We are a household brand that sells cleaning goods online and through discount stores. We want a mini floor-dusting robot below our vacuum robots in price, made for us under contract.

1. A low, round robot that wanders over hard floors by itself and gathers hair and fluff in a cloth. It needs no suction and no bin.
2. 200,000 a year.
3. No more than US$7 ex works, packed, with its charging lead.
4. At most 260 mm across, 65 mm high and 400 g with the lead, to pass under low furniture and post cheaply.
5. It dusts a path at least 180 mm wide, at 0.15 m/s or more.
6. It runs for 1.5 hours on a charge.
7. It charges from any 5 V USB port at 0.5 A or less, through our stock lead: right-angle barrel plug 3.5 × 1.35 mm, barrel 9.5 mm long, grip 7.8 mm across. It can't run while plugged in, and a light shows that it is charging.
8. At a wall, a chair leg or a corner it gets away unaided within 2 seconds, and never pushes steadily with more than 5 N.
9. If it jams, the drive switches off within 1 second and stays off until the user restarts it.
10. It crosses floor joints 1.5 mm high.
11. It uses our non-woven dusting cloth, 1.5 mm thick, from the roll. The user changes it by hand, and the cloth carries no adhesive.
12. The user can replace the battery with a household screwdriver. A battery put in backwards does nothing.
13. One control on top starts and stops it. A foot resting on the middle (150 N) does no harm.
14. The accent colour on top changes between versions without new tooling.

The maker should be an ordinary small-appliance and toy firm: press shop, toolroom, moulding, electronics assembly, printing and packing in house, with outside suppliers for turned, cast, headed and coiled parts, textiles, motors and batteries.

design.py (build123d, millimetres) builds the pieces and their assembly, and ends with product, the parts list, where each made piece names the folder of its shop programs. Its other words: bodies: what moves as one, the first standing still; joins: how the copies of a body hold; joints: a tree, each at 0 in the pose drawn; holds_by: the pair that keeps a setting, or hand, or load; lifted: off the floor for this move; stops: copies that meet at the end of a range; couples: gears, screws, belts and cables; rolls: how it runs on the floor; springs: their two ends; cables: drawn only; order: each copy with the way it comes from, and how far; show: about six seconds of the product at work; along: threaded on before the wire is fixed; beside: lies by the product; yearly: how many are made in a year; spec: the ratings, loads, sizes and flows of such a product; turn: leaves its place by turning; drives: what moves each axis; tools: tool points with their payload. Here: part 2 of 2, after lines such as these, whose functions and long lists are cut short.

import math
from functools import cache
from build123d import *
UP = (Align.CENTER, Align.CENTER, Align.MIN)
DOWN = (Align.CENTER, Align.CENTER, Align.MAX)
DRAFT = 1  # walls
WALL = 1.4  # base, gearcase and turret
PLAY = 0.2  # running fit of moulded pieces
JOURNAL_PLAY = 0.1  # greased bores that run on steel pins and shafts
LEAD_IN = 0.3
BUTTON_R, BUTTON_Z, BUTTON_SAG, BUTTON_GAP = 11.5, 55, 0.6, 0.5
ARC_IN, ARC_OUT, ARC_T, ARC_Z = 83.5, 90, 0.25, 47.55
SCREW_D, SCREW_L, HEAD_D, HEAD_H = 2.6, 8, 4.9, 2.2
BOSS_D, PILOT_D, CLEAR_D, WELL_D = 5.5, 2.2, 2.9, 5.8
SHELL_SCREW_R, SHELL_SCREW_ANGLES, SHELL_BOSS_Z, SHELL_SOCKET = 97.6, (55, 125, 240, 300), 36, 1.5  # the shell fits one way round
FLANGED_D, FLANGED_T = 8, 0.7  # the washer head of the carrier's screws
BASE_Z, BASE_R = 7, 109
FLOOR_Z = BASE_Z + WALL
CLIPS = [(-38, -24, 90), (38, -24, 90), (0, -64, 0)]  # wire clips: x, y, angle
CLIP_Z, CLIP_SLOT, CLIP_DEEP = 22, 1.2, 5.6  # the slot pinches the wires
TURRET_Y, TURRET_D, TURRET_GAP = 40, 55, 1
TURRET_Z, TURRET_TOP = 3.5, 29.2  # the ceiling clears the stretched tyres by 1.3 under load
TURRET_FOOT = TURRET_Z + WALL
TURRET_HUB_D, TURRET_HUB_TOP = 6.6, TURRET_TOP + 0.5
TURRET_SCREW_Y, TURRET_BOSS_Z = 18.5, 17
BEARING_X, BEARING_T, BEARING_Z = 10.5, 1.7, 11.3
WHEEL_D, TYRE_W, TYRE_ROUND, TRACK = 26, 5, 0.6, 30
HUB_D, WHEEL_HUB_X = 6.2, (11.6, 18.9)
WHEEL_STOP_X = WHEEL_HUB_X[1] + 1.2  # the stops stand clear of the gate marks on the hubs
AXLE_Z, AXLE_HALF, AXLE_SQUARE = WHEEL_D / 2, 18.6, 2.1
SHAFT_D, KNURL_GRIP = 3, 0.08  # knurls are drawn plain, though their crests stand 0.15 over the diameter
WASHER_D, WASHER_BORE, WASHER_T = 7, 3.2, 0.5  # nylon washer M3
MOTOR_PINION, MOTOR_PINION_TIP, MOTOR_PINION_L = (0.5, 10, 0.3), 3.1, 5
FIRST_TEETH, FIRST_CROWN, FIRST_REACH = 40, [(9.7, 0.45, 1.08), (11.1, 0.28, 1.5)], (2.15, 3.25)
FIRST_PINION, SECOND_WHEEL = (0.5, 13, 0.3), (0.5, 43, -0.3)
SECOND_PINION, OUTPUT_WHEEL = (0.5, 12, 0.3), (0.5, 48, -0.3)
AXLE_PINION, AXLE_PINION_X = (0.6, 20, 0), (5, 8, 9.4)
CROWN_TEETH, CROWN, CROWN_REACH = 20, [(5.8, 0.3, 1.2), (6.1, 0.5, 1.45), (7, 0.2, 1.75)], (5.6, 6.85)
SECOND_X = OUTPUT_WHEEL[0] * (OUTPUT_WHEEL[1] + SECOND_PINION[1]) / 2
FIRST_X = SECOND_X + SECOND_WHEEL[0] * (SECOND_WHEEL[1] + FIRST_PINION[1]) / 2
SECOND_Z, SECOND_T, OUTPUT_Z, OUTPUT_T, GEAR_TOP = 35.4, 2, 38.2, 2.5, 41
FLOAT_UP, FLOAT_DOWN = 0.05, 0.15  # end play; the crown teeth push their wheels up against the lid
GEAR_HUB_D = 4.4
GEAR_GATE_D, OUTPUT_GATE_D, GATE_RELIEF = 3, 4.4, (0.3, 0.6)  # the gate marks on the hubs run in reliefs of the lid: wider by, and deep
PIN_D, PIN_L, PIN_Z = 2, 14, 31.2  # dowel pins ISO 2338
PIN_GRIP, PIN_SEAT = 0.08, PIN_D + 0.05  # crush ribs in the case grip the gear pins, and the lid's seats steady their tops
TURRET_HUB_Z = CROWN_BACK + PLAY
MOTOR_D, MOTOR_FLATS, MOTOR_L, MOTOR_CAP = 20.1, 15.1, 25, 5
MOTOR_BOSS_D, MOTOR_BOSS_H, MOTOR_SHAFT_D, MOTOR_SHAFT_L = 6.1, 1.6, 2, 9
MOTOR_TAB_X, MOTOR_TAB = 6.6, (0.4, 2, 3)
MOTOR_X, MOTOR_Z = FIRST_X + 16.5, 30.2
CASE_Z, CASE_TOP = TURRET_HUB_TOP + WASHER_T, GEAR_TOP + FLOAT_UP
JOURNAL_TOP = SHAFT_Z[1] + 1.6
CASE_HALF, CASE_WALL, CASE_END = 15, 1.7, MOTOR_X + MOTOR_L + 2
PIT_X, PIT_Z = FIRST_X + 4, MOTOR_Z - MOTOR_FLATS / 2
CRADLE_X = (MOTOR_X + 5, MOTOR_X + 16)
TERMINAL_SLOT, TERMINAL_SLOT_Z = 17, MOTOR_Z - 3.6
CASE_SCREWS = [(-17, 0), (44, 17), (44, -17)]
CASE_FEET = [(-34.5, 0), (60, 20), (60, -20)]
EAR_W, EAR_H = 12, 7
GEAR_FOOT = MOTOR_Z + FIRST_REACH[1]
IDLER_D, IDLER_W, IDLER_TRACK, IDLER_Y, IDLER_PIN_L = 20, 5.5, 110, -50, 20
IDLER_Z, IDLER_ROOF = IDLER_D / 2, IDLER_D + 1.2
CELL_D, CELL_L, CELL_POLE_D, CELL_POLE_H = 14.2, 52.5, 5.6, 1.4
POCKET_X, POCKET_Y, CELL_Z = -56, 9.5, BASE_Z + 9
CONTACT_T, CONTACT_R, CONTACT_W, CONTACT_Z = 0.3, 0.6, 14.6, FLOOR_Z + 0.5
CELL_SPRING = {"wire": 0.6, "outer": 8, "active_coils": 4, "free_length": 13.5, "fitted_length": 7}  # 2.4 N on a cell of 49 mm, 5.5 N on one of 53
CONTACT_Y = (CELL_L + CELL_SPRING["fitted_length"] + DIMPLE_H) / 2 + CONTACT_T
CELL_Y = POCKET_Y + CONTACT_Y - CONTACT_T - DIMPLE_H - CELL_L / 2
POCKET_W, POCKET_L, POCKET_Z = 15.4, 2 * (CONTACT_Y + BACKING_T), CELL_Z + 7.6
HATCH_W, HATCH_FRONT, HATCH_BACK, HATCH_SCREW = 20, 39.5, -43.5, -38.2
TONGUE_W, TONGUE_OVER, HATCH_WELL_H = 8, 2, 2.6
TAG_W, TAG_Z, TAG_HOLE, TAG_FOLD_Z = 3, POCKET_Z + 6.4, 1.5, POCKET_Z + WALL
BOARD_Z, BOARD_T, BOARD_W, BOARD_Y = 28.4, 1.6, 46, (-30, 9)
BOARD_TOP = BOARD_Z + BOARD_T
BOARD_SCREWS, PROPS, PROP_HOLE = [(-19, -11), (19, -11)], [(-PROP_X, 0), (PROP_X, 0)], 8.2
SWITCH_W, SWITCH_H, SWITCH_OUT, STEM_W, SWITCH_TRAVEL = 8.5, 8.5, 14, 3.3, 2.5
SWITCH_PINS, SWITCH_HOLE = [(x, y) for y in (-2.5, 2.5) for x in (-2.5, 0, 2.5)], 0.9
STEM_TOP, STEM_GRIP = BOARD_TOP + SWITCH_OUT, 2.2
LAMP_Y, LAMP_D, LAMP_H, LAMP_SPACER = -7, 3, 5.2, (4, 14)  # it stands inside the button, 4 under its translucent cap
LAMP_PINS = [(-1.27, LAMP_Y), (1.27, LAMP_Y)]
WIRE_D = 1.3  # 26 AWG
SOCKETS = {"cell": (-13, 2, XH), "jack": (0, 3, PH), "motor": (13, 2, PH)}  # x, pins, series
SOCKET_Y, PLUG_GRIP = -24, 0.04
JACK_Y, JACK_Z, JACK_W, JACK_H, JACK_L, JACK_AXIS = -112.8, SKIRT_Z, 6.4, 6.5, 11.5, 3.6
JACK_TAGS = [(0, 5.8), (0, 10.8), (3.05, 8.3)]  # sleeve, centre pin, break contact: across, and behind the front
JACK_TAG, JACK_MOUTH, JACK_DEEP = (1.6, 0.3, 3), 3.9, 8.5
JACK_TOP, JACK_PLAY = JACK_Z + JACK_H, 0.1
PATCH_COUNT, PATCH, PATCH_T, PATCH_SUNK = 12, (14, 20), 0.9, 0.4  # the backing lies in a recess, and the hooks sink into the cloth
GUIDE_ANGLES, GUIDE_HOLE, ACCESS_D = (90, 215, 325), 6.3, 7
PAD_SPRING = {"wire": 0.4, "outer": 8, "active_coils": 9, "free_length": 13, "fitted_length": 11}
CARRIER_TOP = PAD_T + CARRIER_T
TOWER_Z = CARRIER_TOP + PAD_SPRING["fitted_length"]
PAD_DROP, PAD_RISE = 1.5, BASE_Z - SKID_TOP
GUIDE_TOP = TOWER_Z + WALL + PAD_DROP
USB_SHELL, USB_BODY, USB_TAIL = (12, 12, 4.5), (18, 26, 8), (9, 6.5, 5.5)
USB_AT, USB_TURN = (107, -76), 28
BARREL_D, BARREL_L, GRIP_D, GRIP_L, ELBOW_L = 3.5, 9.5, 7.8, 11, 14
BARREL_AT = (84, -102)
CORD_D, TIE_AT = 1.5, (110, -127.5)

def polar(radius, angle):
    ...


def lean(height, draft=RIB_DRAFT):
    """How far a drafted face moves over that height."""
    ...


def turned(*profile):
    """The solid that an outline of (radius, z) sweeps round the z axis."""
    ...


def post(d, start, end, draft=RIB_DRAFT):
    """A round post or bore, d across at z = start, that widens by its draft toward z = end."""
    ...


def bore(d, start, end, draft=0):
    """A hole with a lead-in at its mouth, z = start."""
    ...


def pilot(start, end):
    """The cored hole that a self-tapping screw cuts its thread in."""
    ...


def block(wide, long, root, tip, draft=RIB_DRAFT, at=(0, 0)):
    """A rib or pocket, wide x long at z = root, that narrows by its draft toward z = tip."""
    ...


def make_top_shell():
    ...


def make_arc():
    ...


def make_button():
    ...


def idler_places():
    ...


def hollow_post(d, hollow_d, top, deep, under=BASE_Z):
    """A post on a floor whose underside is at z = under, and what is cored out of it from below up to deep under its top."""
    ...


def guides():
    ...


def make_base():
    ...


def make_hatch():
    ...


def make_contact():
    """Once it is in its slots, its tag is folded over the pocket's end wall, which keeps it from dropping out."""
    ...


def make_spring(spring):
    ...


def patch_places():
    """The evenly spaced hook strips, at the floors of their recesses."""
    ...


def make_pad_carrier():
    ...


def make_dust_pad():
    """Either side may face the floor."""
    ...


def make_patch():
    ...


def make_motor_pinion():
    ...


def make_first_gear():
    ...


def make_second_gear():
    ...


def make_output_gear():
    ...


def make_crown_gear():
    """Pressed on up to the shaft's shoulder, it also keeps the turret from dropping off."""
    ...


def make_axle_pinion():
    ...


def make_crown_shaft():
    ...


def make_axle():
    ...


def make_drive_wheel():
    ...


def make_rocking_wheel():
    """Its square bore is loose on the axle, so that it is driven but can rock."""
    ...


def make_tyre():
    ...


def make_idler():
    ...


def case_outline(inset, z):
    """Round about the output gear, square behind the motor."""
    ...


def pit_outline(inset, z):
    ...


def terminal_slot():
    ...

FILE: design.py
@cache
def make_gearcase():
    floor = CASE_Z + WALL
    with BuildPart() as case:
        # ears, which stand on the base's pillars
        for inset, z, draft, mode in ((0, CASE_Z, DRAFT, Mode.ADD), (1.3, floor, -DRAFT, Mode.SUBTRACT)):
            for x, y in CASE_FEET:
                with BuildSketch(Plane.XY.offset(z)):
                    SlotCenterPoint((x, y * 0.7) if y else (x * 0.65, 0), (x, y), EAR_W - 2 * inset)
                extrude(amount=EAR_H, taper=draft, mode=mode)

        # gear room, and the motor's pit under it
        extrude(case_outline(0, CASE_Z), CASE_TOP - CASE_Z, taper=DRAFT)
        extrude(pit_outline(0, CASE_Z), PIT_Z - WALL - CASE_Z, taper=DRAFT)
        with Locations(*CASE_SCREWS):
            add(post(BOSS_D, CASE_TOP, CASE_Z))
        extrude(case_outline(CASE_WALL, floor), CASE_TOP - floor, taper=-DRAFT, mode=Mode.SUBTRACT)
        extrude(pit_outline(CASE_WALL, floor), PIT_Z - floor, taper=DRAFT, mode=Mode.SUBTRACT)
        add(terminal_slot(), mode=Mode.SUBTRACT)

        # cradle of the motor, and the bulkhead that centres its boss
        with BuildPart(mode=Mode.PRIVATE) as cradle:
            for x in CRADLE_X:
                add(block(1.2, 2 * CASE_HALF - 2, PIT_Z - 0.5, floor, at=(x, 0)))
            add(block(1.6, 2 * CASE_HALF - 2, PIT_Z - 0.5, MOTOR_Z + 4, at=(MOTOR_X - 0.8, 0)))
            for d, x0, x1 in ((MOTOR_D + 0.1, MOTOR_X + 1, CASE_END), (MOTOR_BOSS_D + 0.1, MOTOR_X - 3, MOTOR_X + 1)):
                with BuildSketch(Plane.YZ.offset(x0)):
                    with Locations((0, MOTOR_Z)):
                        Circle(d / 2)
                        Polygon((-d / 2, 0), (d / 2, 0), (d / 2 + 0.5, d), (-d / 2 - 0.5, d), align=None)
                extrude(amount=x1 - x0, mode=Mode.SUBTRACT)
        add(cradle.part)

        # the crown shaft's journal, and the seats of the gear pins
        add(post(HUB_D, SECOND_Z - FLOAT_DOWN, CASE_Z))
        add(bore(SHAFT_D + JOURNAL_PLAY, SECOND_Z - FLOAT_DOWN, CASE_Z), mode=Mode.SUBTRACT)
        with Locations((SECOND_X, 0), (FIRST_X, 0)):
            add(post(GEAR_HUB_D, GEAR_FOOT - FLOAT_DOWN, CASE_Z))
            add(bore(PIN_D + PLAY, GEAR_FOOT - FLOAT_DOWN, PIN_Z), mode=Mode.SUBTRACT)
            with Locations((0, 0, PIN_Z)), PolarLocations((PIN_D - PIN_GRIP) / 2 + 0.4, 3):
                Cylinder(0.4, GEAR_FOOT - FLOAT_DOWN - LEAD_IN - PIN_Z, align=UP)

        with Locations(*CASE_SCREWS):
            add(pilot(CASE_TOP, CASE_Z + 1.2), mode=Mode.SUBTRACT)
        with Locations(*CASE_FEET):  # a socket for each pillar's top
            add(post(BOSS_D + 2.8, CASE_Z - 1.2, CASE_Z, DRAFT))
            add([bore(BOSS_D + PLAY, CASE_Z - 1.2, CASE_Z), post(CLEAR_D, CASE_Z, floor)], mode=Mode.SUBTRACT)
    return case.part


def make_gearcase_lid():
    top, pin_top, relief = CASE_TOP + WALL, PIN_Z + PIN_L, CASE_TOP + GATE_RELIEF[1]
    with BuildPart() as lid:
        extrude(case_outline(PLAY, CASE_TOP), WALL, taper=DRAFT)
        with Locations(*CASE_SCREWS):
            add(post(BOSS_D + 1, top, CASE_TOP, DRAFT))
            add(post(CLEAR_D, CASE_TOP, top), mode=Mode.SUBTRACT)
        # The shaft's journal is open at the top, so that an anvil backs the shaft while the crown gear is pressed on.
        journal = (0, SHAFT_D + JOURNAL_PLAY, JOURNAL_TOP, 0, OUTPUT_GATE_D)
        seats = [(x, PIN_SEAT, pin_top + 1.6, 1.2, GEAR_GATE_D) for x in (SECOND_X, FIRST_X)]
        for x, d, end, cap, gate_d in (journal, *seats):
            with Locations((x, 0)):
                add(post(d + 2.8, end, CASE_TOP, DRAFT))
                add([post(gate_d + GATE_RELIEF[0], relief, CASE_TOP), bore(d, relief, end - cap)], mode=Mode.SUBTRACT)
        for side in (-1, 1):  # lips that locate it between the walls
            add(block(CASE_END - SECOND_X - 6, 1.1, CASE_TOP, CASE_TOP - 1.5, 5, at=((CASE_END + SECOND_X) / 2, side * (CASE_HALF - CASE_WALL - 0.5))))
        for x in CRADLE_X:  # ribs that hold the motor down
            add(block(1.2, 10, CASE_TOP, MOTOR_Z + MOTOR_FLATS / 2, DRAFT, at=(x, 0)))
        add(block(1.3, TERMINAL_SLOT - 0.3, CASE_TOP, MOTOR_Z + 3.6, at=(CASE_END - 1, 0)))  # closes the slot over the terminals
    return lid.part


def make_washer():
    with BuildPart() as washer:
        Cylinder(WASHER_D / 2, WASHER_T, align=UP)
        Hole(WASHER_BORE / 2)
    return washer.part


@cache
def make_turret():
    r, ceiling = TURRET_D / 2, TURRET_TOP - WALL
    top_r = r - lean(TURRET_TOP - TURRET_FOOT, DRAFT)
    with BuildPart() as turret:
        add(turned((r, TURRET_FOOT), (top_r, TURRET_TOP - 0.8), (top_r - 0.8, TURRET_TOP), (0, TURRET_TOP), (0, ceiling), (top_r - 1.3, ceiling), (r - 1.3, TURRET_FOOT)))
        add([post(TURRET_HUB_D, TURRET_HUB_Z, ceiling), post(TURRET_HUB_D, TURRET_HUB_TOP, TURRET_TOP)])
        add(bore(SHAFT_D + JOURNAL_PLAY, TURRET_HUB_TOP, TURRET_HUB_Z), mode=Mode.SUBTRACT)

        # ribs that carry the axle in their slots, and stops beyond the wheels
        with BuildPart(mode=Mode.PRIVATE) as ribs:
            for side in (-1, 1):
                add(block(BEARING_T, 2 * math.sqrt((top_r - 0.5) ** 2 - BEARING_X**2), ceiling, BEARING_Z, 0.5, at=(side * BEARING_X, 0)))
            with BuildSketch(Plane.YZ):
                half, centre = (SHAFT_D + PLAY) / 2, AXLE_Z - PLAY / 2  # the robot's weight holds the axle against the slot's top
                with Locations((0, centre)):
                    Circle(half)
                Polygon((-half - 0.4, BEARING_Z), (half + 0.4, BEARING_Z), (half + 0.02, BEARING_Z + 0.5), (half, centre), (-half, centre), (-half - 0.02, BEARING_Z + 0.5), align=None)
            extrude(amount=r, both=True, mode=Mode.SUBTRACT)
            for side in (-1, 1):
                add(block(1.4, 7, ceiling, AXLE_Z - 3, at=(side * WHEEL_STOP_X, 0)))
        add(ribs.part)

        with Locations((0, -TURRET_SCREW_Y), (0, TURRET_SCREW_Y)):
            add(post(BOSS_D, TURRET_BOSS_Z, ceiling))
            add(pilot(TURRET_BOSS_Z, ceiling), mode=Mode.SUBTRACT)
    return turret.part


def make_turret_cover():
    r, lip = TURRET_D / 2, TURRET_D / 2 - 1.5
    with BuildPart() as cover:
        add(turned((0, TURRET_Z), (r - 1, TURRET_Z), (r, TURRET_FOOT - 0.6), (r, TURRET_FOOT), (lip, TURRET_FOOT),
                   (lip - LEAD_IN, TURRET_FOOT + 1.5), (lip - 1.2, TURRET_FOOT + 1.5), (lip - 1.3, TURRET_FOOT), (0, TURRET_FOOT)))
        for side in (-1, 1):
            add(block(BEARING_T - 0.2, 8, TURRET_FOOT, BEARING_Z, at=(side * BEARING_X, 0)))  # closes the axle's slot
            with BuildSketch(Plane.XY.offset(TURRET_Z)):
                with Locations((side * TRACK / 2, 0)):
                    RectangleRounded(TYRE_W + 2, WHEEL_D - 3, 1)
            extrude(amount=WALL, mode=Mode.SUBTRACT)
        with Locations((0, -TURRET_SCREW_Y), (0, TURRET_SCREW_Y)):
            solid, hollow = hollow_post(WELL_D + 2.6, WELL_D, TURRET_BOSS_Z, WALL, TURRET_Z)
            add(solid)
            add([hollow, post(CLEAR_D, TURRET_BOSS_Z - WALL, TURRET_BOSS_Z)], mode=Mode.SUBTRACT)
    return cover.part


# ---------------------------------------------------------------- board and bought parts, but for the lead


def socket_pins(name):
    x, pins, series = SOCKETS[name]
    return [(x + series["pitch"] * (k - (pins - 1) / 2), SOCKET_Y) for k in range(pins)]


def make_board():
    with BuildPart() as board:
        with BuildSketch():
            with Locations((0, sum(BOARD_Y) / 2)):
                Rectangle(BOARD_W, BOARD_Y[1] - BOARD_Y[0])
            sockets = [(series["hole"], socket_pins(name)) for name, (x, pins, series) in SOCKETS.items()]
            for d, places in ((CLEAR_D, BOARD_SCREWS), (PROP_HOLE, PROPS), (SWITCH_HOLE, SWITCH_PINS + LAMP_PINS), *sockets):
                with Locations(*places):
                    Circle(d / 2, mode=Mode.SUBTRACT)
        extrude(amount=BOARD_T)
    return board.part


def make_motor():
    with BuildPart() as motor:
        for less, top, long in ((0, 0, MOTOR_L - MOTOR_CAP), (1, MOTOR_CAP - MOTOR_L, MOTOR_CAP)):
            with BuildSketch(Plane.XY.offset(top)):
                Circle((MOTOR_D - less) / 2)
                Rectangle(MOTOR_D + 1, MOTOR_FLATS - less, mode=Mode.INTERSECT)
            extrude(amount=-long)
        fillet(motor.faces().sort_by(Axis.Z)[-1].edges(), 0.9)
        Cylinder(MOTOR_BOSS_D / 2, MOTOR_BOSS_H, align=UP)
        Cylinder(MOTOR_SHAFT_D / 2 + 0.02, 2 * MOTOR_BOSS_H + 2, mode=Mode.SUBTRACT)
        with Locations((0, 0, -MOTOR_L)):
            Cylinder(MOTOR_BOSS_D / 2, 1.5, align=DOWN)
            with Locations((-MOTOR_TAB_X, 0), (MOTOR_TAB_X, 0)):
                Box(*MOTOR_TAB, align=DOWN)
    return motor.part


def make_motor_shaft():
    with BuildPart() as shaft:
        with Locations((0, 0, MOTOR_SHAFT_L)):
            Cylinder(MOTOR_SHAFT_D / 2, MOTOR_SHAFT_L + MOTOR_BOSS_H + 0.9, align=DOWN)
        chamfer(shaft.edges().group_by(Axis.Z)[-1], 0.2)
    return shaft.part


def make_capacitor():
    """A ceramic disc whose leads lie against the motor's terminals, in the motor's frame."""
    inner, back = MOTOR_TAB_X - MOTOR_TAB[0] / 2, -MOTOR_L - MOTOR_TAB[2]
    with BuildPart() as capacitor:
        with Locations((0, 0, back - 0.8)):
            Cylinder(2.5, 2.2)
            fillet(capacitor.edges().filter_by(GeomType.CIRCLE), 0.9)
            Box(2 * inner, 0.5, 0.5)
            with Locations((0.25 - inner, 0), (inner - 0.25, 0)):
                Box(0.5, 0.5, 3.2, align=UP)
    return capacitor.part


def make_switch_body():
    with BuildPart() as body:
        Box(SWITCH_W, SWITCH_W, SWITCH_H, align=UP)
        chamfer(body.faces().sort_by(Axis.Z)[-1].edges(), 0.3)
        with Locations((0, 0, SWITCH_H)):
            Box(STEM_W + 0.2, STEM_W + 0.2, 3, mode=Mode.SUBTRACT)
        with Locations((0, 0, SWITCH_H - 0.75)):  # room for the stem's foot
            Box(STEM_W + 1.2, STEM_W + 1.2, SWITCH_TRAVEL + 1, align=DOWN, mode=Mode.SUBTRACT)
        with Locations(*SWITCH_PINS):
            Box(0.6, 0.3, 3.5, align=DOWN)
    return body.part


def make_switch_stem():
    with BuildPart() as stem:
        with Locations((0, 0, SWITCH_H - 1.75)):
            Box(STEM_W + 1, STEM_W + 1, 1, align=UP)
            Box(STEM_W, STEM_W, SWITCH_OUT - SWITCH_H + 1.75, align=UP)
        chamfer(stem.faces().sort_by(Axis.Z)[-1].edges(), 0.3)
    return stem.part


def make_socket(name):
    """JST header, about the middle of its pins."""
    x, pins, series = SOCKETS[name]
    row, deep, high = series["pitch"] * (pins - 1), series["deep"], series["high"]
    with BuildPart() as socket:
        with Locations((0, -series["offset"], 0)):
            Box(row + series["ends"], deep, high, align=UP)
            with Locations((0, 0, 1.5)):
                Box(row + series["ends"] - 1.1, deep - 1.1, high, align=UP, mode=Mode.SUBTRACT)
                with Locations((0, deep / 2, 0)):
                    Box(row, 2, high, align=UP, mode=Mode.SUBTRACT)  # keyway
        with GridLocations(series["pitch"], 1, pins, 1):
            Box(0.5, 0.5, 3.4, align=DOWN)
    return socket.part


def make_plug(name):
    x, pins, series = SOCKETS[name]
    row, deep, top = series["pitch"] * (pins - 1), series["deep"], series["plug"]
    with BuildPart() as plug:
        with Locations((0, -series["offset"], top)):
            Box(row + series["ends"] - 1.1 + PLUG_GRIP, deep - 1.1, top - 1.5, align=DOWN)
            Box(row + series["ends"], deep, 1.2, align=DOWN)
            with Locations((0, deep / 2 - 0.5, 0)):
                Box(row - 0.2, 1, top - 2, align=DOWN)  # key
    return plug.part


def make_lamp():
    spacer_d, spacer_h = LAMP_SPACER
    with BuildPart() as lamp:
        Cylinder(LAMP_D / 2, spacer_h + LAMP_H, align=UP)
        fillet(lamp.edges().sort_by(Axis.Z)[-1], LAMP_D / 2 - 0.1)
        Cylinder(spacer_d / 2, spacer_h, align=UP)
        with Locations(*[(x, 0) for x, y in LAMP_PINS]):
            Box(0.5, 0.5, 3.4, align=DOWN)
    return lamp.part


def make_jack():
    """Its front lies on y = 0, its back on z = 0, and its tags stand up."""
    axis = JACK_H - JACK_AXIS
    with BuildPart() as jack:
        with Locations((0, 0, JACK_H)):
            Box(JACK_W, 2.5, JACK_H, align=(Align.CENTER, Align.MIN, Align.MAX))
            Box(JACK_W, JACK_L, JACK_AXIS, align=(Align.CENTER, Align.MIN, Align.MAX))
            for x, y in JACK_TAGS:
                with Locations(Location((x, y, 0), 90 if x else 0)):
                    Box(*JACK_TAG, align=UP)
        with Locations(Location((0, 0, axis), (-90, 0, 0))):
            Cylinder(0.9 * axis, JACK_L, align=UP)
            Cylinder(JACK_MOUTH / 2, JACK_DEEP, align=UP, mode=Mode.SUBTRACT)
            with Locations((0, 0, 1)):
                Cylinder(0.65, JACK_DEEP, align=UP)
    return jack.part


def make_cell():
    with BuildPart() as cell:
        with Locations((0, 0, -CELL_L / 2)):
            Cylinder(CELL_D / 2, CELL_L - CELL_POLE_H, align=UP)
            fillet(cell.edges().filter_by(GeomType.CIRCLE), 0.6)
            Cylinder(CELL_POLE_D / 2, CELL_L, align=UP)
    return cell.part


def make_screw():
    r, head = SCREW_D / 2, HEAD_D / 2
    with BuildPart() as screw:
        add(turned((0, -SCREW_L), (0.25, -SCREW_L), (r, 2.1 - SCREW_L), (r, 0), (head, 0), (head, 1.25), (head - 0.8, HEAD_H), (0, HEAD_H)))
        with PolarLocations(0, 2, angular_range=180):
            add(block(2.6, 0.7, HEAD_H, HEAD_H - 1.2, 8), mode=Mode.SUBTRACT)
    return screw.part


def make_flanged_screw():
    with BuildPart() as screw:
        add(make_screw())
        Cylinder(FLANGED_D / 2, FLANGED_T, align=UP)
    return screw.part


def make_pin(long):
    with BuildPart() as pin:
        Cylinder(PIN_D / 2, long, align=UP)
        chamfer(pin.edges().filter_by(GeomType.CIRCLE), 0.2)
    return pin.part


def make_usb_body():
    """It lies about the plug's axis, with its front on y = 0."""
    (wide, long, high), (tail_w, tail_l, tail_h) = USB_BODY, USB_TAIL
    with BuildPart() as body:
        with BuildSketch():
            Polygon((wide / 2, 0), (-wide / 2, 0), (-wide / 2, 4.5 - long), (-tail_w / 2 - 0.5, -long), (tail_w / 2 + 0.5, -long), (wide / 2, 4.5 - long), align=None)
        extrude(amount=high / 2, both=True)
        fillet(body.edges(), 1.2)
        with Locations((0, -long / 2 + 1, high / 2)):  # the label's recess
            Box(wide - 7, long - 8, 0.6, mode=Mode.SUBTRACT)
        with Locations((0, -long, 0)):  # ribbed strain relief
            Box(tail_w - 2.5, 2 * tail_l, tail_h - 1.5)
            with Locations((0, -1, 0), (0, -3.4, 0), (0, 0.7 - tail_l, 0)):
                Box(tail_w, 1.4, tail_h)
    return body.part


def make_usb_shell():
    wide, long, high = USB_SHELL
    with BuildPart() as shell:
        with BuildSketch(Plane.XZ):
            RectangleRounded(wide, high, 0.5)
        extrude(amount=-long)
        with Locations((0, long, 1)):
            Box(wide - 0.6, 18, 1.9, mode=Mode.SUBTRACT)
        with Locations(*[(x, y, high / 2) for x in (-2.8, 2.8) for y in (long - 5.6, 2)]):
            Box(2.3, 2, 1, mode=Mode.SUBTRACT)
    return shell.part


def make_barrel_grip():
    """The plug points to +x and the cord leaves toward -y."""
    with BuildPart() as grip:
        with Locations(Location((-GRIP_D / 2, 0, 0), (0, 90, 0))):
            Cylinder(GRIP_D / 2, GRIP_L, align=UP)
        fillet(grip.edges().filter_by(GeomType.CIRCLE), 1)
        ribs = [p for z in (8.5, 10.5, 12.5) for p in ((3.9 - z / 9, z), (3.2 - z / 9, z), (3.2 - z / 9, z + 0.7), (3.8 - z / 9, z + 0.7))]
        add(turned((0, 0), (3.3, 0), *ribs, (2.3, ELBOW_L), (0, ELBOW_L)), rotation=(90, 0, 0))
    return grip.part


def make_barrel():
    with BuildPart() as barrel:
        with Locations(Location((GRIP_L - GRIP_D / 2, 0, 0), (0, 90, 0))):
            Cylinder(BARREL_D / 2, BARREL_L, align=UP)
            with Locations((0, 0, 1)):
                Cylinder(1.35 / 2, BARREL_L, align=UP, mode=Mode.SUBTRACT)
    return barrel.part


def make_tie():
    with BuildPart() as tie:
        Torus(3.6, 0.6, rotation=(0, 90, 0))
    return tie.part


# ---------------------------------------------------------------- places

DRIVE = Pos(0, TURRET_Y, 0)
MOTOR = Plane((MOTOR_X, TURRET_Y, MOTOR_Z), (0, -1, 0), (-1, 0, 0)).location
AXLE = [Plane((0, TURRET_Y, AXLE_Z), (0, 0, 1), (side, 0, 0)).location for side in (1, -1)]
IDLERS = [Plane((x, y, IDLER_Z), (0, 0, 1), (1, 0, 0)).location for x, y in idler_places()]
CONTACTS = [Location((POCKET_X, POCKET_Y + end * CONTACT_Y, 0), 90 - 90 * end) for end in (1, -1)]
CELL_SPRING_AT = (POCKET_X, POCKET_Y - CONTACT_Y + CONTACT_T, CELL_Z)
SOCKET_AT = {name: Pos(x, SOCKET_Y, BOARD_TOP) for name, (x, pins, series) in SOCKETS.items()}
USB = Location((*USB_AT, USB_BODY[2] / 2), USB_TURN)
BARREL = Pos(*BARREL_AT, GRIP_D / 2)
FROM_BELOW = Rot(180, 0, 0)
X, Y, Z = [1, 0, 0], [0, 1, 0], [0, 0, 1]
NX, NY, NZ = [-1, 0, 0], [0, -1, 0], [0, 0, -1]


def wire(colour, *way, d=WIRE_D):
    return {"d": d, "finish": f"{colour} plastic", "through": [["frame", list(at), list(heading)] for at, heading in way]}


def to_board(name, pin, side):
    """The way of a wire through its clip, up beside the board (left -1, behind 0, right 1) and down into its plug."""
    (x, y), plug = socket_pins(name)[pin], BOARD_TOP + SOCKETS[name][2]["plug"]
    outer = pin if side < 0 else 1 - pin  # of two wires side by side, the one that goes further bends round the other
    low = CLIP_Z - CLIP_DEEP + 0.8 + (WIRE_D + 0.1) * (outer if side else 2 - pin)
    if side:
        inward, rise = [-side, 0, 0], side * (BOARD_W / 2 + 4 + 1.6 * outer)
        return [((*CLIPS[side > 0][:2], low), inward), ((rise, y, BOARD_Z), Z), (((rise + x) / 2, y, plug + 5 + 1.6 * outer), inward), ((x, y, plug), NZ)]
    rise = BOARD_Y[0] - 8
    return [((*CLIPS[2][:2], low), Y), ((x, rise, BOARD_TOP + 2), Z), ((x, (rise + y) / 2, plug + 6), Y), ((x, y, plug), NZ)]


def jack_wire(colour, pin):
    x, y = JACK_TAGS[pin]
    y, top = JACK_Y + y, JACK_TOP + JACK_TAG[2]
    return wire(colour, ((x, y, top), Z), ((x, JACK_Y + 18, top + 8 - 1.6 * pin), Y), *to_board("jack", pin, 0))


def motor_wire(colour, pin, side):
    x, y, out = MOTOR_X + MOTOR_L + MOTOR_TAB[2], TURRET_Y + side * MOTOR_TAB_X, 9 + 2 * side
    return wire(colour, ((x, y, MOTOR_Z), X), ((x + out, y - 11, MOTOR_Z - 1 + 1.5 * side), NY), ((x - 6, -14 + side, CLIP_Z + side), [-0.8, -0.6, 0]), *to_board("motor", pin, 1))


def cord():
    """From the USB plug round a hank of two figures of eight to the barrel plug."""
    (x, y), r = TIE_AT, CORD_D / 2
    tail = (USB * Pos(0, -USB_BODY[1] - USB_TAIL[1], 0)).position
    way = [(tuple(tail), (*polar(1, USB_TURN - 90), 0)), ((x + 15.5, y + 12, 2), [-0.2, -1, 0]), ((x, y + 1.6, 4.2), NX)]
    for reach, z, cross in ((26, r, -1.6), (19, 2.5, 0)):
        way += [((x - reach + 6, y + 5.2, z), NX), ((x - reach, y, z), NY), ((x - reach + 6, y - 5.2, z), X), ((x, y + cross, 2.5 + cross / 4), [1, 0.3, 0])]
        reach = reach * 0.4 + 10
        way += [((x + reach - 6, y + 5.2, z), X), ((x + reach, y, z), NY), ((x + reach - 6, y - 5.2, z), NX), ((x, y + cross, 4.2 + cross / 8), [-1, 0.3, 0])]
    way += [((x - 18, y + 5, 4.4), [-1, 0.4, 0]), ((BARREL_AT[0], BARREL_AT[1] - ELBOW_L, GRIP_D / 2), Y)]
    return wire("black", *way, d=CORD_D)


def made(folder, material, finish, **more):
    return {"folder": folder, "material": material, "finish": finish, **more}


def bought(name, material, finish, grams):
    return {"bought": name, "material": material, "finish": finish, "grams": grams}


def copies(name, count):
    return [f"{name}-{k + 1}" for k in range(count)]


def put(names, way, travel):
    return {"put": [names] if isinstance(names, str) else names, "from": way, "travel": travel}


GREY, DARK, WHITE, NATURAL = "#808080 plastic", "#4a4a4a plastic", "white plastic", "#ece8dc plastic"
POM = "acetal (POM)"
MOTOR_NAME = "small brushed DC motor 130, 3.7 V, 10000 rpm, 1.1 A at stall, knurled shaft"
SWITCH_NAME = "PCB latching push switch 8.5 x 8.5, self-locking, 0.5 A"
USB_NAME, BARREL_NAME = "USB-A plug of the charging lead, 5 V 1 A", "right-angle DC barrel plug 3.5 x 1.35 of the charging lead"
RATIO = FIRST_TEETH / MOTOR_PINION[1] * SECOND_WHEEL[1] / FIRST_PINION[1] * OUTPUT_WHEEL[1] / SECOND_PINION[1]
MOTOR_RPM, MOTOR_RATED, MOTOR_STALL, EFFICIENCY = 7900, 0.00055, 0.0026, 0.65  # loaded speed, and torques in N m
TAG_AT = [(POCKET_X, POCKET_Y + end * (CONTACT_Y + 2.4), TAG_FOLD_Z + CONTACT_R + CONTACT_T + WIRE_D / 2) for end in (1, -1)]
HATCH_TILT = 14
RUN, SWING = 1800, 180  # degrees of the wheels on a straight run, and of the turret at a wall
SWING_WHEELS = round(SWING * TRACK / WHEEL_D)  # the tight wheel rolls round, while the rocking one slips

product = {
    "name": "Mini floor-dusting robot",
    "yearly": 200000,
    "pieces": {
        "Top shell": made("top_shell", "ABS", GREY),
        "Arc": made("arc", "PET", "#62c8dc plastic"),
        "Button": made("button", "PC", "translucent white plastic"),  # opal grade, which the lamp shines through
        "Base": made("base", "ABS", DARK),
        "Hatch": made("hatch", "ABS", DARK),
        "Cell contact": made("contact", "steel DC01", "nickel", set=True),
        "Cell spring": made("cell_spring", "spring steel", "nickel"),
        "Pad carrier": made("pad_carrier", "ABS", DARK),
        "Pad spring": made("pad_spring", "stainless steel 304", "stainless steel"),
        "Dust pad": made("dust_pad", "felt", "white felt"),  # electrostatic non-woven cloth
        "Gearcase": made("gearcase", "ABS", WHITE),
        "Gearcase lid": made("gearcase_lid", "ABS", WHITE),
        "Motor pinion": made("motor_pinion", POM, WHITE),
        "First gear": made("first_gear", "PA6", NATURAL),
        "Second gear": made("second_gear", POM, WHITE),
        "Output gear": made("output_gear", "PA6", NATURAL),
        "Crown gear": made("crown_gear", POM, WHITE),
        "Axle pinion": made("axle_pinion", "PA6", NATURAL),
        "Crown shaft": made("crown_shaft", "cold-heading steel C10C", "nickel"),
        "Axle": made("axle", "cold-heading steel C10C", "nickel"),
        "Turret": made("turret", "ABS", DARK),
        "Turret cover": made("turret_cover", "ABS", GREY),
        "Drive wheel": made("drive_wheel", "PP", WHITE),
        "Rocking wheel": made("rocking_wheel", "PP", WHITE),
        "Tyre": made("tyre", "TPE", "black rubber"),
        "Idler": made("idler", "PP", "black plastic"),
        "Switch board": made("board", "FR4", "green"),
        "Motor": bought(MOTOR_NAME, "steel", "zinc steel", 16.6),
        "Motor shaft": bought(MOTOR_NAME, "steel", "steel", 0.27),
        "Motor capacitor": bought("ceramic disc capacitor 100 nF 50 V", "ceramic", "#c8823c plastic", 0.1),
        "Cell": bought("lithium-ion cell 14500, 3.7 V, 0.8 Ah, with protection circuit", "nickel steel can with filling", "#2f6fc0 plastic", 20.5),
        "Switch": bought(SWITCH_NAME, "pa66", "black plastic", 0.97),
        "Switch stem": bought(SWITCH_NAME, "pom", WHITE, 0.13),
        "Jack": bought("DC barrel socket 3.5 x 1.35 with break contact, 12 V 1 A", "pbt", "black plastic", 0.57),
        "Cell socket": bought("JST XH header B2B-XH-A, 2 pins, 3 A", "pa66", "red plastic", 0.22),
        "Motor socket": bought("JST PH header B2B-PH-K, 2 pins, 2 A", "pa66", WHITE, 0.13),
        "Jack socket": bought("JST PH header B3B-PH-K, 3 pins, 2 A", "pa66", WHITE, 0.18),
        "Cell plug": bought("JST XH plug XHP-2, keyed, 3 A", "pa66", "red plastic", 0.25),
        "Motor plug": bought("JST PH plug PHR-2, keyed, 2 A", "pa66", WHITE, 0.14),

        "Jack plug": bought("JST PH plug PHR-3, keyed, 2 A", "pa66", WHITE, 0.2),
        "Lamp": bought("red LED 3 mm, 2 V 10 mA, on a 14 mm spacer", "epoxy", "red plastic", 0.25),
        "Thrust washer": {"bought": "NYLON M3"},
        "Gear pin": {"bought": f"ISO2338 {PIN_D}x{PIN_L}"},
        "Idler pin": {"bought": f"ISO2338 {PIN_D}x{IDLER_PIN_L}"},
        **{f"{name} screw": {"bought": f"TAPPING {SCREW_D}x{SCREW_L}"} for name in ("Shell", "Gearcase", "Drive", "Turret", "Board", "Hatch")},
        "Carrier screw": {**bought(f"washer-head self-tapping screw {SCREW_D} x {SCREW_L}", "steel", "zinc steel", 0.7),
                          "threads": [{"male": True, "d": SCREW_D, "pitch": -1.17, "from": [0, 0, 0], "to": [0, 0, -SCREW_L]}]},
        "Pad patch": bought("self-adhesive micro-hook tape for non-woven cloth, 14 x 20", "nylon fabric", "white fabric", 0.09),
        "USB plug": bought(USB_NAME, "pvc", "#303030 plastic", 4.5),
        "USB shell": bought(USB_NAME, "steel", "nickel", 1.3),
        "Barrel plug": bought(BARREL_NAME, "pvc", "#303030 plastic", 1.2),
        "Barrel": bought(BARREL_NAME, "brass", "nickel", 0.5),
        "Cord tie": bought("twist tie round the cord", "pvc", "black plastic", 0.1),
    },
    "bodies": {
        "frame": ["Base-1"],
        "turret": ["Turret-1", "Turret cover-1", *copies("Turret screw", 2)],
        "axle": ["Axle-1", "Axle pinion-1", "Drive wheel-1", "Tyre-1"],
        "rocking wheel": ["Rocking wheel-1", "Tyre-2"],
        "crown shaft": ["Crown shaft-1", "Output gear-1", "Crown gear-1"],
        "second gear": ["Second gear-1"],
        "first gear": ["First gear-1"],
        "rotor": ["Motor shaft-1", "Motor pinion-1"],
        "left idler": ["Idler-1"],
        "right idler": ["Idler-2"],
        "button": ["Button-1", "Switch stem-1"],
        "pad": ["Pad carrier-1", "Dust pad-1", *copies("Pad patch", PATCH_COUNT), *copies("Carrier screw", len(GUIDE_ANGLES))],
    },
    "joins": [
        ["Arc-1", "Top shell-1", "glue"],
        ["Button-1", "Switch stem-1", "press"],
        ["Motor pinion-1", "Motor shaft-1", "press"],
        ["Motor capacitor-1", "Motor-1", "solder"],
        ["Cell spring-1", "Cell contact-2", "solder"],
        *[[pin, "Gearcase-1", "press"] for pin in copies("Gear pin", 2)],
        *[[gear, "Crown shaft-1", "press"] for gear in ("Output gear-1", "Crown gear-1")],
        *[[hub, "Axle-1", "press"] for hub in ("Axle pinion-1", "Drive wheel-1")],
        ["Tyre-1", "Drive wheel-1", "press"],
        ["Tyre-2", "Rocking wheel-1", "press"],
        *[[pin, "Base-1", "snap"] for pin in copies("Idler pin", 2)],
        *[[part, "Switch board-1", "solder"] for part in ("Switch-1", "Lamp-1", "Cell socket-1", "Jack socket-1", "Motor socket-1")],
        *[[f"{name} plug-1", f"{name} socket-1", "press"] for name in ("Cell", "Jack", "Motor")],
        *[[patch, "Pad carrier-1", "glue"] for patch in copies("Pad patch", PATCH_COUNT)],
        # The hooks grip the bare cloth, which peels off them by hand; there is no adhesive on this side
        *[[patch, "Dust pad-1", "glue"] for patch in copies("Pad patch", PATCH_COUNT)],
    ],
    "joints": [
        {"name": "crown shaft", "type": "hinge", "on": "frame", "moves": "crown shaft", "at": [0, TURRET_Y, CASE_Z], "axis": Z},
        {"name": "swivel", "type": "hinge", "on": "crown shaft", "moves": "turret", "at": [0, TURRET_Y, (TURRET_HUB_Z + TURRET_HUB_TOP) / 2], "axis": Z},
        {"name": "wheels", "type": "hinge", "on": "turret", "moves": "axle", "at": [0, TURRET_Y, AXLE_Z], "axis": NX},
        {"name": "rocking wheel", "type": "hinge", "on": "turret", "moves": "rocking wheel", "at": [-TRACK / 2, TURRET_Y, AXLE_Z], "axis": NX},
        {"name": "second gear", "type": "hinge", "on": "frame", "moves": "second gear", "at": [SECOND_X, TURRET_Y, SECOND_Z], "axis": Z},
        {"name": "first gear", "type": "hinge", "on": "frame", "moves": "first gear", "at": [FIRST_X, TURRET_Y, SECOND_Z], "axis": Z},
        {"name": "rotor", "type": "hinge", "on": "frame", "moves": "rotor", "at": [MOTOR_X, TURRET_Y, MOTOR_Z], "axis": NX},
        {"name": "left idler", "type": "hinge", "on": "frame", "moves": "left idler", "at": list(IDLERS[0].position), "axis": NX},
        {"name": "right idler", "type": "hinge", "on": "frame", "moves": "right idler", "at": list(IDLERS[1].position), "axis": NX},
        {"name": "button", "type": "slide", "on": "frame", "moves": "button", "at": [0, 0, STEM_TOP], "axis": NZ, "range": [0, SWITCH_TRAVEL], "holds_by": ["Switch stem-1", "Switch-1"]},
        {"name": "pad", "type": "slide", "on": "frame", "moves": "pad", "at": [0, 0, TOWER_Z], "axis": Z, "range": [-PAD_DROP, PAD_RISE], "lifted": True},
    ],
    "stops": [
        {"joint": "button", "at": 0, "between": ["Switch stem-1", "Switch-1"]},
        {"joint": "button", "at": SWITCH_TRAVEL, "between": ["Button-1", "Base-1"]},
        {"joint": "pad", "at": -PAD_DROP, "between": ["Carrier screw-1", "Base-1"]},
        {"joint": "pad", "at": PAD_RISE, "between": ["Pad carrier-1", "Base-1"]},
    ],
    "springs": [{"copy": f"Pad spring-{k + 1}", "from": ["pad", [x, y, CARRIER_TOP]], "to": ["frame", [x, y, TOWER_Z]]} for k, (x, y) in enumerate(guides())],
    # Turret and axle are the two sides of a differential. The swivel is measured on the crown shaft, so the turret heads at crown shaft + swivel.
    # In a free run the tyres hold that heading and the wheels turn with the shaft; at a wall one tyre slips, and the shaft carries the turret round.
    "couples": [
        {"follows": "swivel", "drive": "wheels", "ratio": -AXLE_PINION[1] / CROWN_TEETH, "between": ["Crown gear-1", "Axle pinion-1"]},
        {"follows": "rocking wheel", "drive": "wheels", "ratio": 1, "between": ["Rocking wheel-1", "Axle-1"]},
        {"follows": "second gear", "drive": "crown shaft", "ratio": -OUTPUT_WHEEL[1] / SECOND_PINION[1], "between": ["Second gear-1", "Output gear-1"]},
        {"follows": "first gear", "drive": "second gear", "ratio": -SECOND_WHEEL[1] / FIRST_PINION[1], "between": ["First gear-1", "Second gear-1"]},
        {"follows": "rotor", "drive": "first gear", "ratio": FIRST_TEETH / MOTOR_PINION[1], "between": ["Motor pinion-1", "First gear-1"]},
    ],
    "drives": [{"joint": "crown shaft", "by": ["Motor-1", "Motor shaft-1"], "rated": round(MOTOR_RATED * RATIO * EFFICIENCY, 3),
                "peak": round(MOTOR_STALL * RATIO * EFFICIENCY, 3), "speed": round(6 * MOTOR_RPM / RATIO), "brake": False}],
    "tools": [{"on": "Dust pad-1", "at": [0, 0, 0], "payload_kg": 0.005}],
    "rolls": {"along": Y, "wheels": [["left idler", "Idler-1"], ["right idler", "Idler-2"]]},
    # Rails, none of them shown:
    # 3.7 V, 0.35 A running and 1.1 A at stall: cell > contacts > red and black wires > BT1 (3 A) > fuse F1 (holds 0.75 A, against shorts) > shunt R3
    #   > transistor Q1 (4 A) > J3 (2 A) > red wire > motor, and back by the black wire > J3 > BT1 > cell.
    # 3.7 V, 1 mA: F1 > switch SW1 > comparator U2, which turns Q1 on > J2 > white wire > the jack's break contact > its sleeve > black wire > J2 > cell.
    #   A jam draws 0.9 A and a wall 0.4 A: over 0.57 A, U2 turns Q1 off within half a second, until the button has been switched off and on.
    # 5 V, 0.3 A: USB lead > jack > red and black wires > J2 > charger U1 and its lamp D2 > cell. A plug in the jack opens the break contact, and Q1 is off.
    #   Detector U3 holds U1 off until the cell shows 2.3 V to a feed of 0.1 mA; an AA shows 1.8 V at most.
    # The latching button is the stop, and cuts the only motor. There is no brake, encoder or obstacle sensor; no wire crosses a joint.
    "cables": [
        wire("red", (TAG_AT[0], X), ((POCKET_X + 11, TAG_AT[0][1] - 8, TAG_AT[0][2]), NY), ((POCKET_X + 11, 12, POCKET_Z), NY),
             ((POCKET_X + 11, -16, CLIP_Z - 4), NY), *to_board("cell", 0, -1)),
        wire("black", (TAG_AT[1], X), ((POCKET_X + 11.5, SOCKET_Y, CLIP_Z + 1), [0.5, 0, -0.85]), *to_board("cell", 1, -1)),
        motor_wire("black", 1, -1),
        motor_wire("red", 0, 1),
        jack_wire("black", 0),
        jack_wire("red", 1),
        jack_wire("white", 2),
        cord(),
    ],
    "order": [
        # The wires are soldered to motor, contacts and jack and laid in their clips before the plugs go in; these steps are left out
        {"group": "motor", "steps": [
            {"put": ["Motor-1", "Motor shaft-1"]},
            put("Motor pinion-1", NX, 8),
            put("Motor capacitor-1", X, 6),
        ]},
        {"group": "crown shaft", "steps": [{"put": ["Crown shaft-1"]}, put("Output gear-1", Z, 10)]},
        {"group": "drive wheel", "steps": [{"put": ["Drive wheel-1"]}, put("Tyre-1", NX, 8)]},
        {"group": "rocking wheel", "steps": [{"put": ["Rocking wheel-1"]}, put("Tyre-2", X, 8)]},
        {"group": "axle", "steps": [{"put": ["Axle-1"]}, put("Axle pinion-1", X, 16), put("@drive wheel", X, 10), put("@rocking wheel", NX, 10)]},
        {"group": "drive", "steps": [
            {"put": ["Gearcase-1"]},
            put(copies("Gear pin", 2), Z, 14),
            put("@motor", Z, 22),
            put("First gear-1", Z, 14),
            put("Second gear-1", Z, 12),
            put("@crown shaft", Z, 30),
            put("Gearcase lid-1", Z, 12),
            put(copies("Gearcase screw", 3), Z, 12),
            put("Thrust washer-1", NZ, 16),
            put("Turret-1", NZ, 16),
            put("Crown gear-1", NZ, 18),
            put("@axle", NZ, 24),
            put("Turret cover-1", NZ, 20),
            put(copies("Turret screw", 2), NZ, 26),
        ]},
        *[{"group": f"idler {k}", "steps": [{"put": [f"Idler-{k}"]}, put(f"Idler pin-{k}", X, 12)]} for k in (1, 2)],
        {"group": "board", "steps": [
            {"put": ["Switch board-1"]},
            put(["Switch-1", "Switch stem-1"], Z, 6),
            put(["Lamp-1", "Cell socket-1", "Jack socket-1", "Motor socket-1"], Z, 6),
        ]},
        {"group": "lid", "steps": [{"put": ["Top shell-1"]}, put("Arc-1", Z, 10)]},
        {"group": "minus contact", "steps": [{"put": ["Cell contact-2"]}, put("Cell spring-1", Y, 6)]},
        {"group": "carrier", "steps": [
            {"put": ["Pad carrier-1"]},
            put(copies("Pad patch", PATCH_COUNT), NZ, 6),
            put(copies("Pad spring", len(GUIDE_ANGLES)), Z, 18),
        ]},
        {"put": ["Base-1"]},
        put("@idler 1", NZ, 20),
        put("@idler 2", NZ, 20),
        put("@carrier", NZ, 20),
        put(copies("Carrier screw", len(GUIDE_ANGLES)), Z, 14),
        put("@drive", Z, 40),
        put(copies("Drive screw", 3), Z, 24),
        put("Cell contact-1", NZ, 30),
        put("@minus contact", NZ, 30),
        put("Jack-1", Z, 14),
        put("@board", Z, 28),
        put(copies("Board screw", 2), Z, 24),
        put(["Cell plug-1", "Jack plug-1", "Motor plug-1"], Z, 14),
        put("Button-1", Z, 6),
        put("@lid", Z, 46),
        put(copies("Shell screw", 4), NZ, 44),
        put("Cell-1", NZ, 26),
        {"put": ["Hatch-1"], "turn": {"at": [POCKET_X, POCKET_Y + HATCH_FRONT + 0.3, FLOOR_Z], "axis": X, "angle": HATCH_TILT},
         "path": [[0, *polar(2.8, 180 + HATCH_TILT)], [0, 0, -10]]},
        put("Hatch screw-1", NZ, 16),
        put("Dust pad-1", NZ, 6),
        put(["USB plug-1", "USB shell-1"], X, 40),
        put(["Barrel plug-1", "Barrel-1"], NY, 40),
        put("Cord tie-1", Z, 12),
    ],
    "show": [
        {"move": {"button": SWITCH_TRAVEL}, "seconds": 0.3},
        {"move": {"button": 1.5}, "seconds": 0.2},
        {"move": {"crown shaft": RUN, "wheels": RUN, "roll": round(math.radians(RUN) * WHEEL_D / 2)}, "seconds": 2.1, "steady": True},
        {"move": {"crown shaft": RUN + SWING_WHEELS + SWING, "wheels": RUN + SWING_WHEELS}, "seconds": 0.5, "steady": True},
        {"move": {"crown shaft": 2 * RUN + SWING_WHEELS + SWING, "wheels": 2 * RUN + SWING_WHEELS, "roll": 0}, "seconds": 2.1, "steady": True},
        {"move": {"button": SWITCH_TRAVEL}, "seconds": 0.2},
        {"move": {"button": 0}, "seconds": 0.3},
    ],
    "beside": ["USB plug-1", "USB shell-1", "Barrel plug-1", "Barrel-1", "Cord tie-1"],
    "spec": {"grams": 350, "volts": 3.7, "watts": 1.3, "run_hours": 1.5, "size": [None, None, BUTTON_Z]},
}

if __name__ == "__main__":
    screw, tyre, idler, contact, patch = make_screw(), make_tyre(), make_idler(), make_contact(), make_patch()
    gear_pin, idler_pin, flanged_screw, pad_spring = make_pin(PIN_L), make_pin(IDLER_PIN_L), make_flanged_screw(), make_spring(PAD_SPRING)
    assembly = Compound(children=[
        Location() * make_base(),  # Base-1
        Location() * make_top_shell(),  # Top shell-1
        Pos(0, 0, ARC_Z) * make_arc(),  # Arc-1
        Location() * make_button(),  # Button-1
        *[Pos(*polar(SHELL_SCREW_R, a), SHELL_BOSS_Z - WALL) * FROM_BELOW * screw for a in SHELL_SCREW_ANGLES],  # Shell screw
        DRIVE * make_gearcase(),  # Gearcase-1
        DRIVE * make_gearcase_lid(),  # Gearcase lid-1
        *[DRIVE * Pos(x, y, CASE_TOP + WALL) * screw for x, y in CASE_SCREWS],  # Gearcase screw
        *[DRIVE * Pos(x, y, CASE_Z + WALL) * screw for x, y in CASE_FEET],  # Drive screw
        MOTOR * make_motor(),  # Motor-1
        MOTOR * make_motor_shaft(),  # Motor shaft-1
        MOTOR * make_capacitor(),  # Motor capacitor-1
        MOTOR * Location((0, 0, MOTOR_SHAFT_L - MOTOR_PINION_L), 90 - 180 / MOTOR_PINION[1]) * make_motor_pinion(),  # Motor pinion-1
        *[DRIVE * Pos(x, 0, PIN_Z) * gear_pin for x in (FIRST_X, SECOND_X)],  # Gear pin
        DRIVE * Pos(FIRST_X, 0, 0) * make_first_gear(),  # First gear-1
        DRIVE * Pos(SECOND_X, 0, 0) * make_second_gear(),  # Second gear-1
        DRIVE * make_output_gear(),  # Output gear-1
        DRIVE * make_crown_shaft(),  # Crown shaft-1
        DRIVE * make_crown_gear(),  # Crown gear-1
        DRIVE * Pos(0, 0, TURRET_HUB_TOP) * make_washer(),  # Thrust washer-1
        DRIVE * make_turret(),  # Turret-1
        DRIVE * make_turret_cover(),  # Turret cover-1
        *[DRIVE * Pos(0, side * TURRET_SCREW_Y, TURRET_BOSS_Z - WALL) * FROM_BELOW * screw for side in (-1, 1)],  # Turret screw
        AXLE[0] * make_axle(),  # Axle-1
        AXLE[0] * make_axle_pinion(),  # Axle pinion-1
        AXLE[0] * make_drive_wheel(),  # Drive wheel-1
        AXLE[1] * make_rocking_wheel(),  # Rocking wheel-1
        *[place * tyre for place in AXLE],  # Tyre
        *[place * idler for place in IDLERS],  # Idler
        *[place * Pos(0, 0, -IDLER_PIN_L / 2) * idler_pin for place in IDLERS],  # Idler pin
        Location((POCKET_X, CELL_Y, CELL_Z), (-90, 0, 0)) * make_cell(),  # Cell-1
        *[place * contact for place in CONTACTS],  # Cell contact
        Location(CELL_SPRING_AT, (-90, 0, 0)) * make_spring(CELL_SPRING),  # Cell spring-1
        Pos(POCKET_X, POCKET_Y, 0) * make_hatch(),  # Hatch-1
        Pos(POCKET_X, POCKET_Y + HATCH_SCREW, BASE_Z + HATCH_WELL_H) * FROM_BELOW * screw,  # Hatch screw-1
        Pos(0, 0, BOARD_Z) * make_board(),  # Switch board-1
        *[Pos(x, y, BOARD_TOP) * screw for x, y in BOARD_SCREWS],  # Board screw
        Pos(0, 0, BOARD_TOP) * make_switch_body(),  # Switch-1
        Pos(0, 0, BOARD_TOP) * make_switch_stem(),  # Switch stem-1
        Pos(0, LAMP_Y, BOARD_TOP) * make_lamp(),  # Lamp-1
        SOCKET_AT["cell"] * make_socket("cell"),  # Cell socket-1
        SOCKET_AT["jack"] * make_socket("jack"),  # Jack socket-1
        SOCKET_AT["motor"] * make_socket("motor"),  # Motor socket-1
        SOCKET_AT["cell"] * make_plug("cell"),  # Cell plug-1
        SOCKET_AT["jack"] * make_plug("jack"),  # Jack plug-1
        SOCKET_AT["motor"] * make_plug("motor"),  # Motor plug-1
        Pos(0, JACK_Y, JACK_Z) * make_jack(),  # Jack-1
        Location() * make_pad_carrier(),  # Pad carrier-1
        *[Pos(x, y, CARRIER_TOP) * pad_spring for x, y in guides()],  # Pad spring
        *[Pos(x, y, GUIDE_TOP) * flanged_screw for x, y in guides()],  # Carrier screw
        *[place * patch for place in patch_places()],  # Pad patch
        Location() * make_dust_pad(),  # Dust pad-1
        USB * make_usb_body(),  # USB plug-1
        USB * make_usb_shell(),  # USB shell-1
        BARREL * make_barrel_grip(),  # Barrel plug-1
        BARREL * make_barrel(),  # Barrel-1
        Pos(*TIE_AT, 4.2) * make_tie(),  # Cord tie-1
    ])
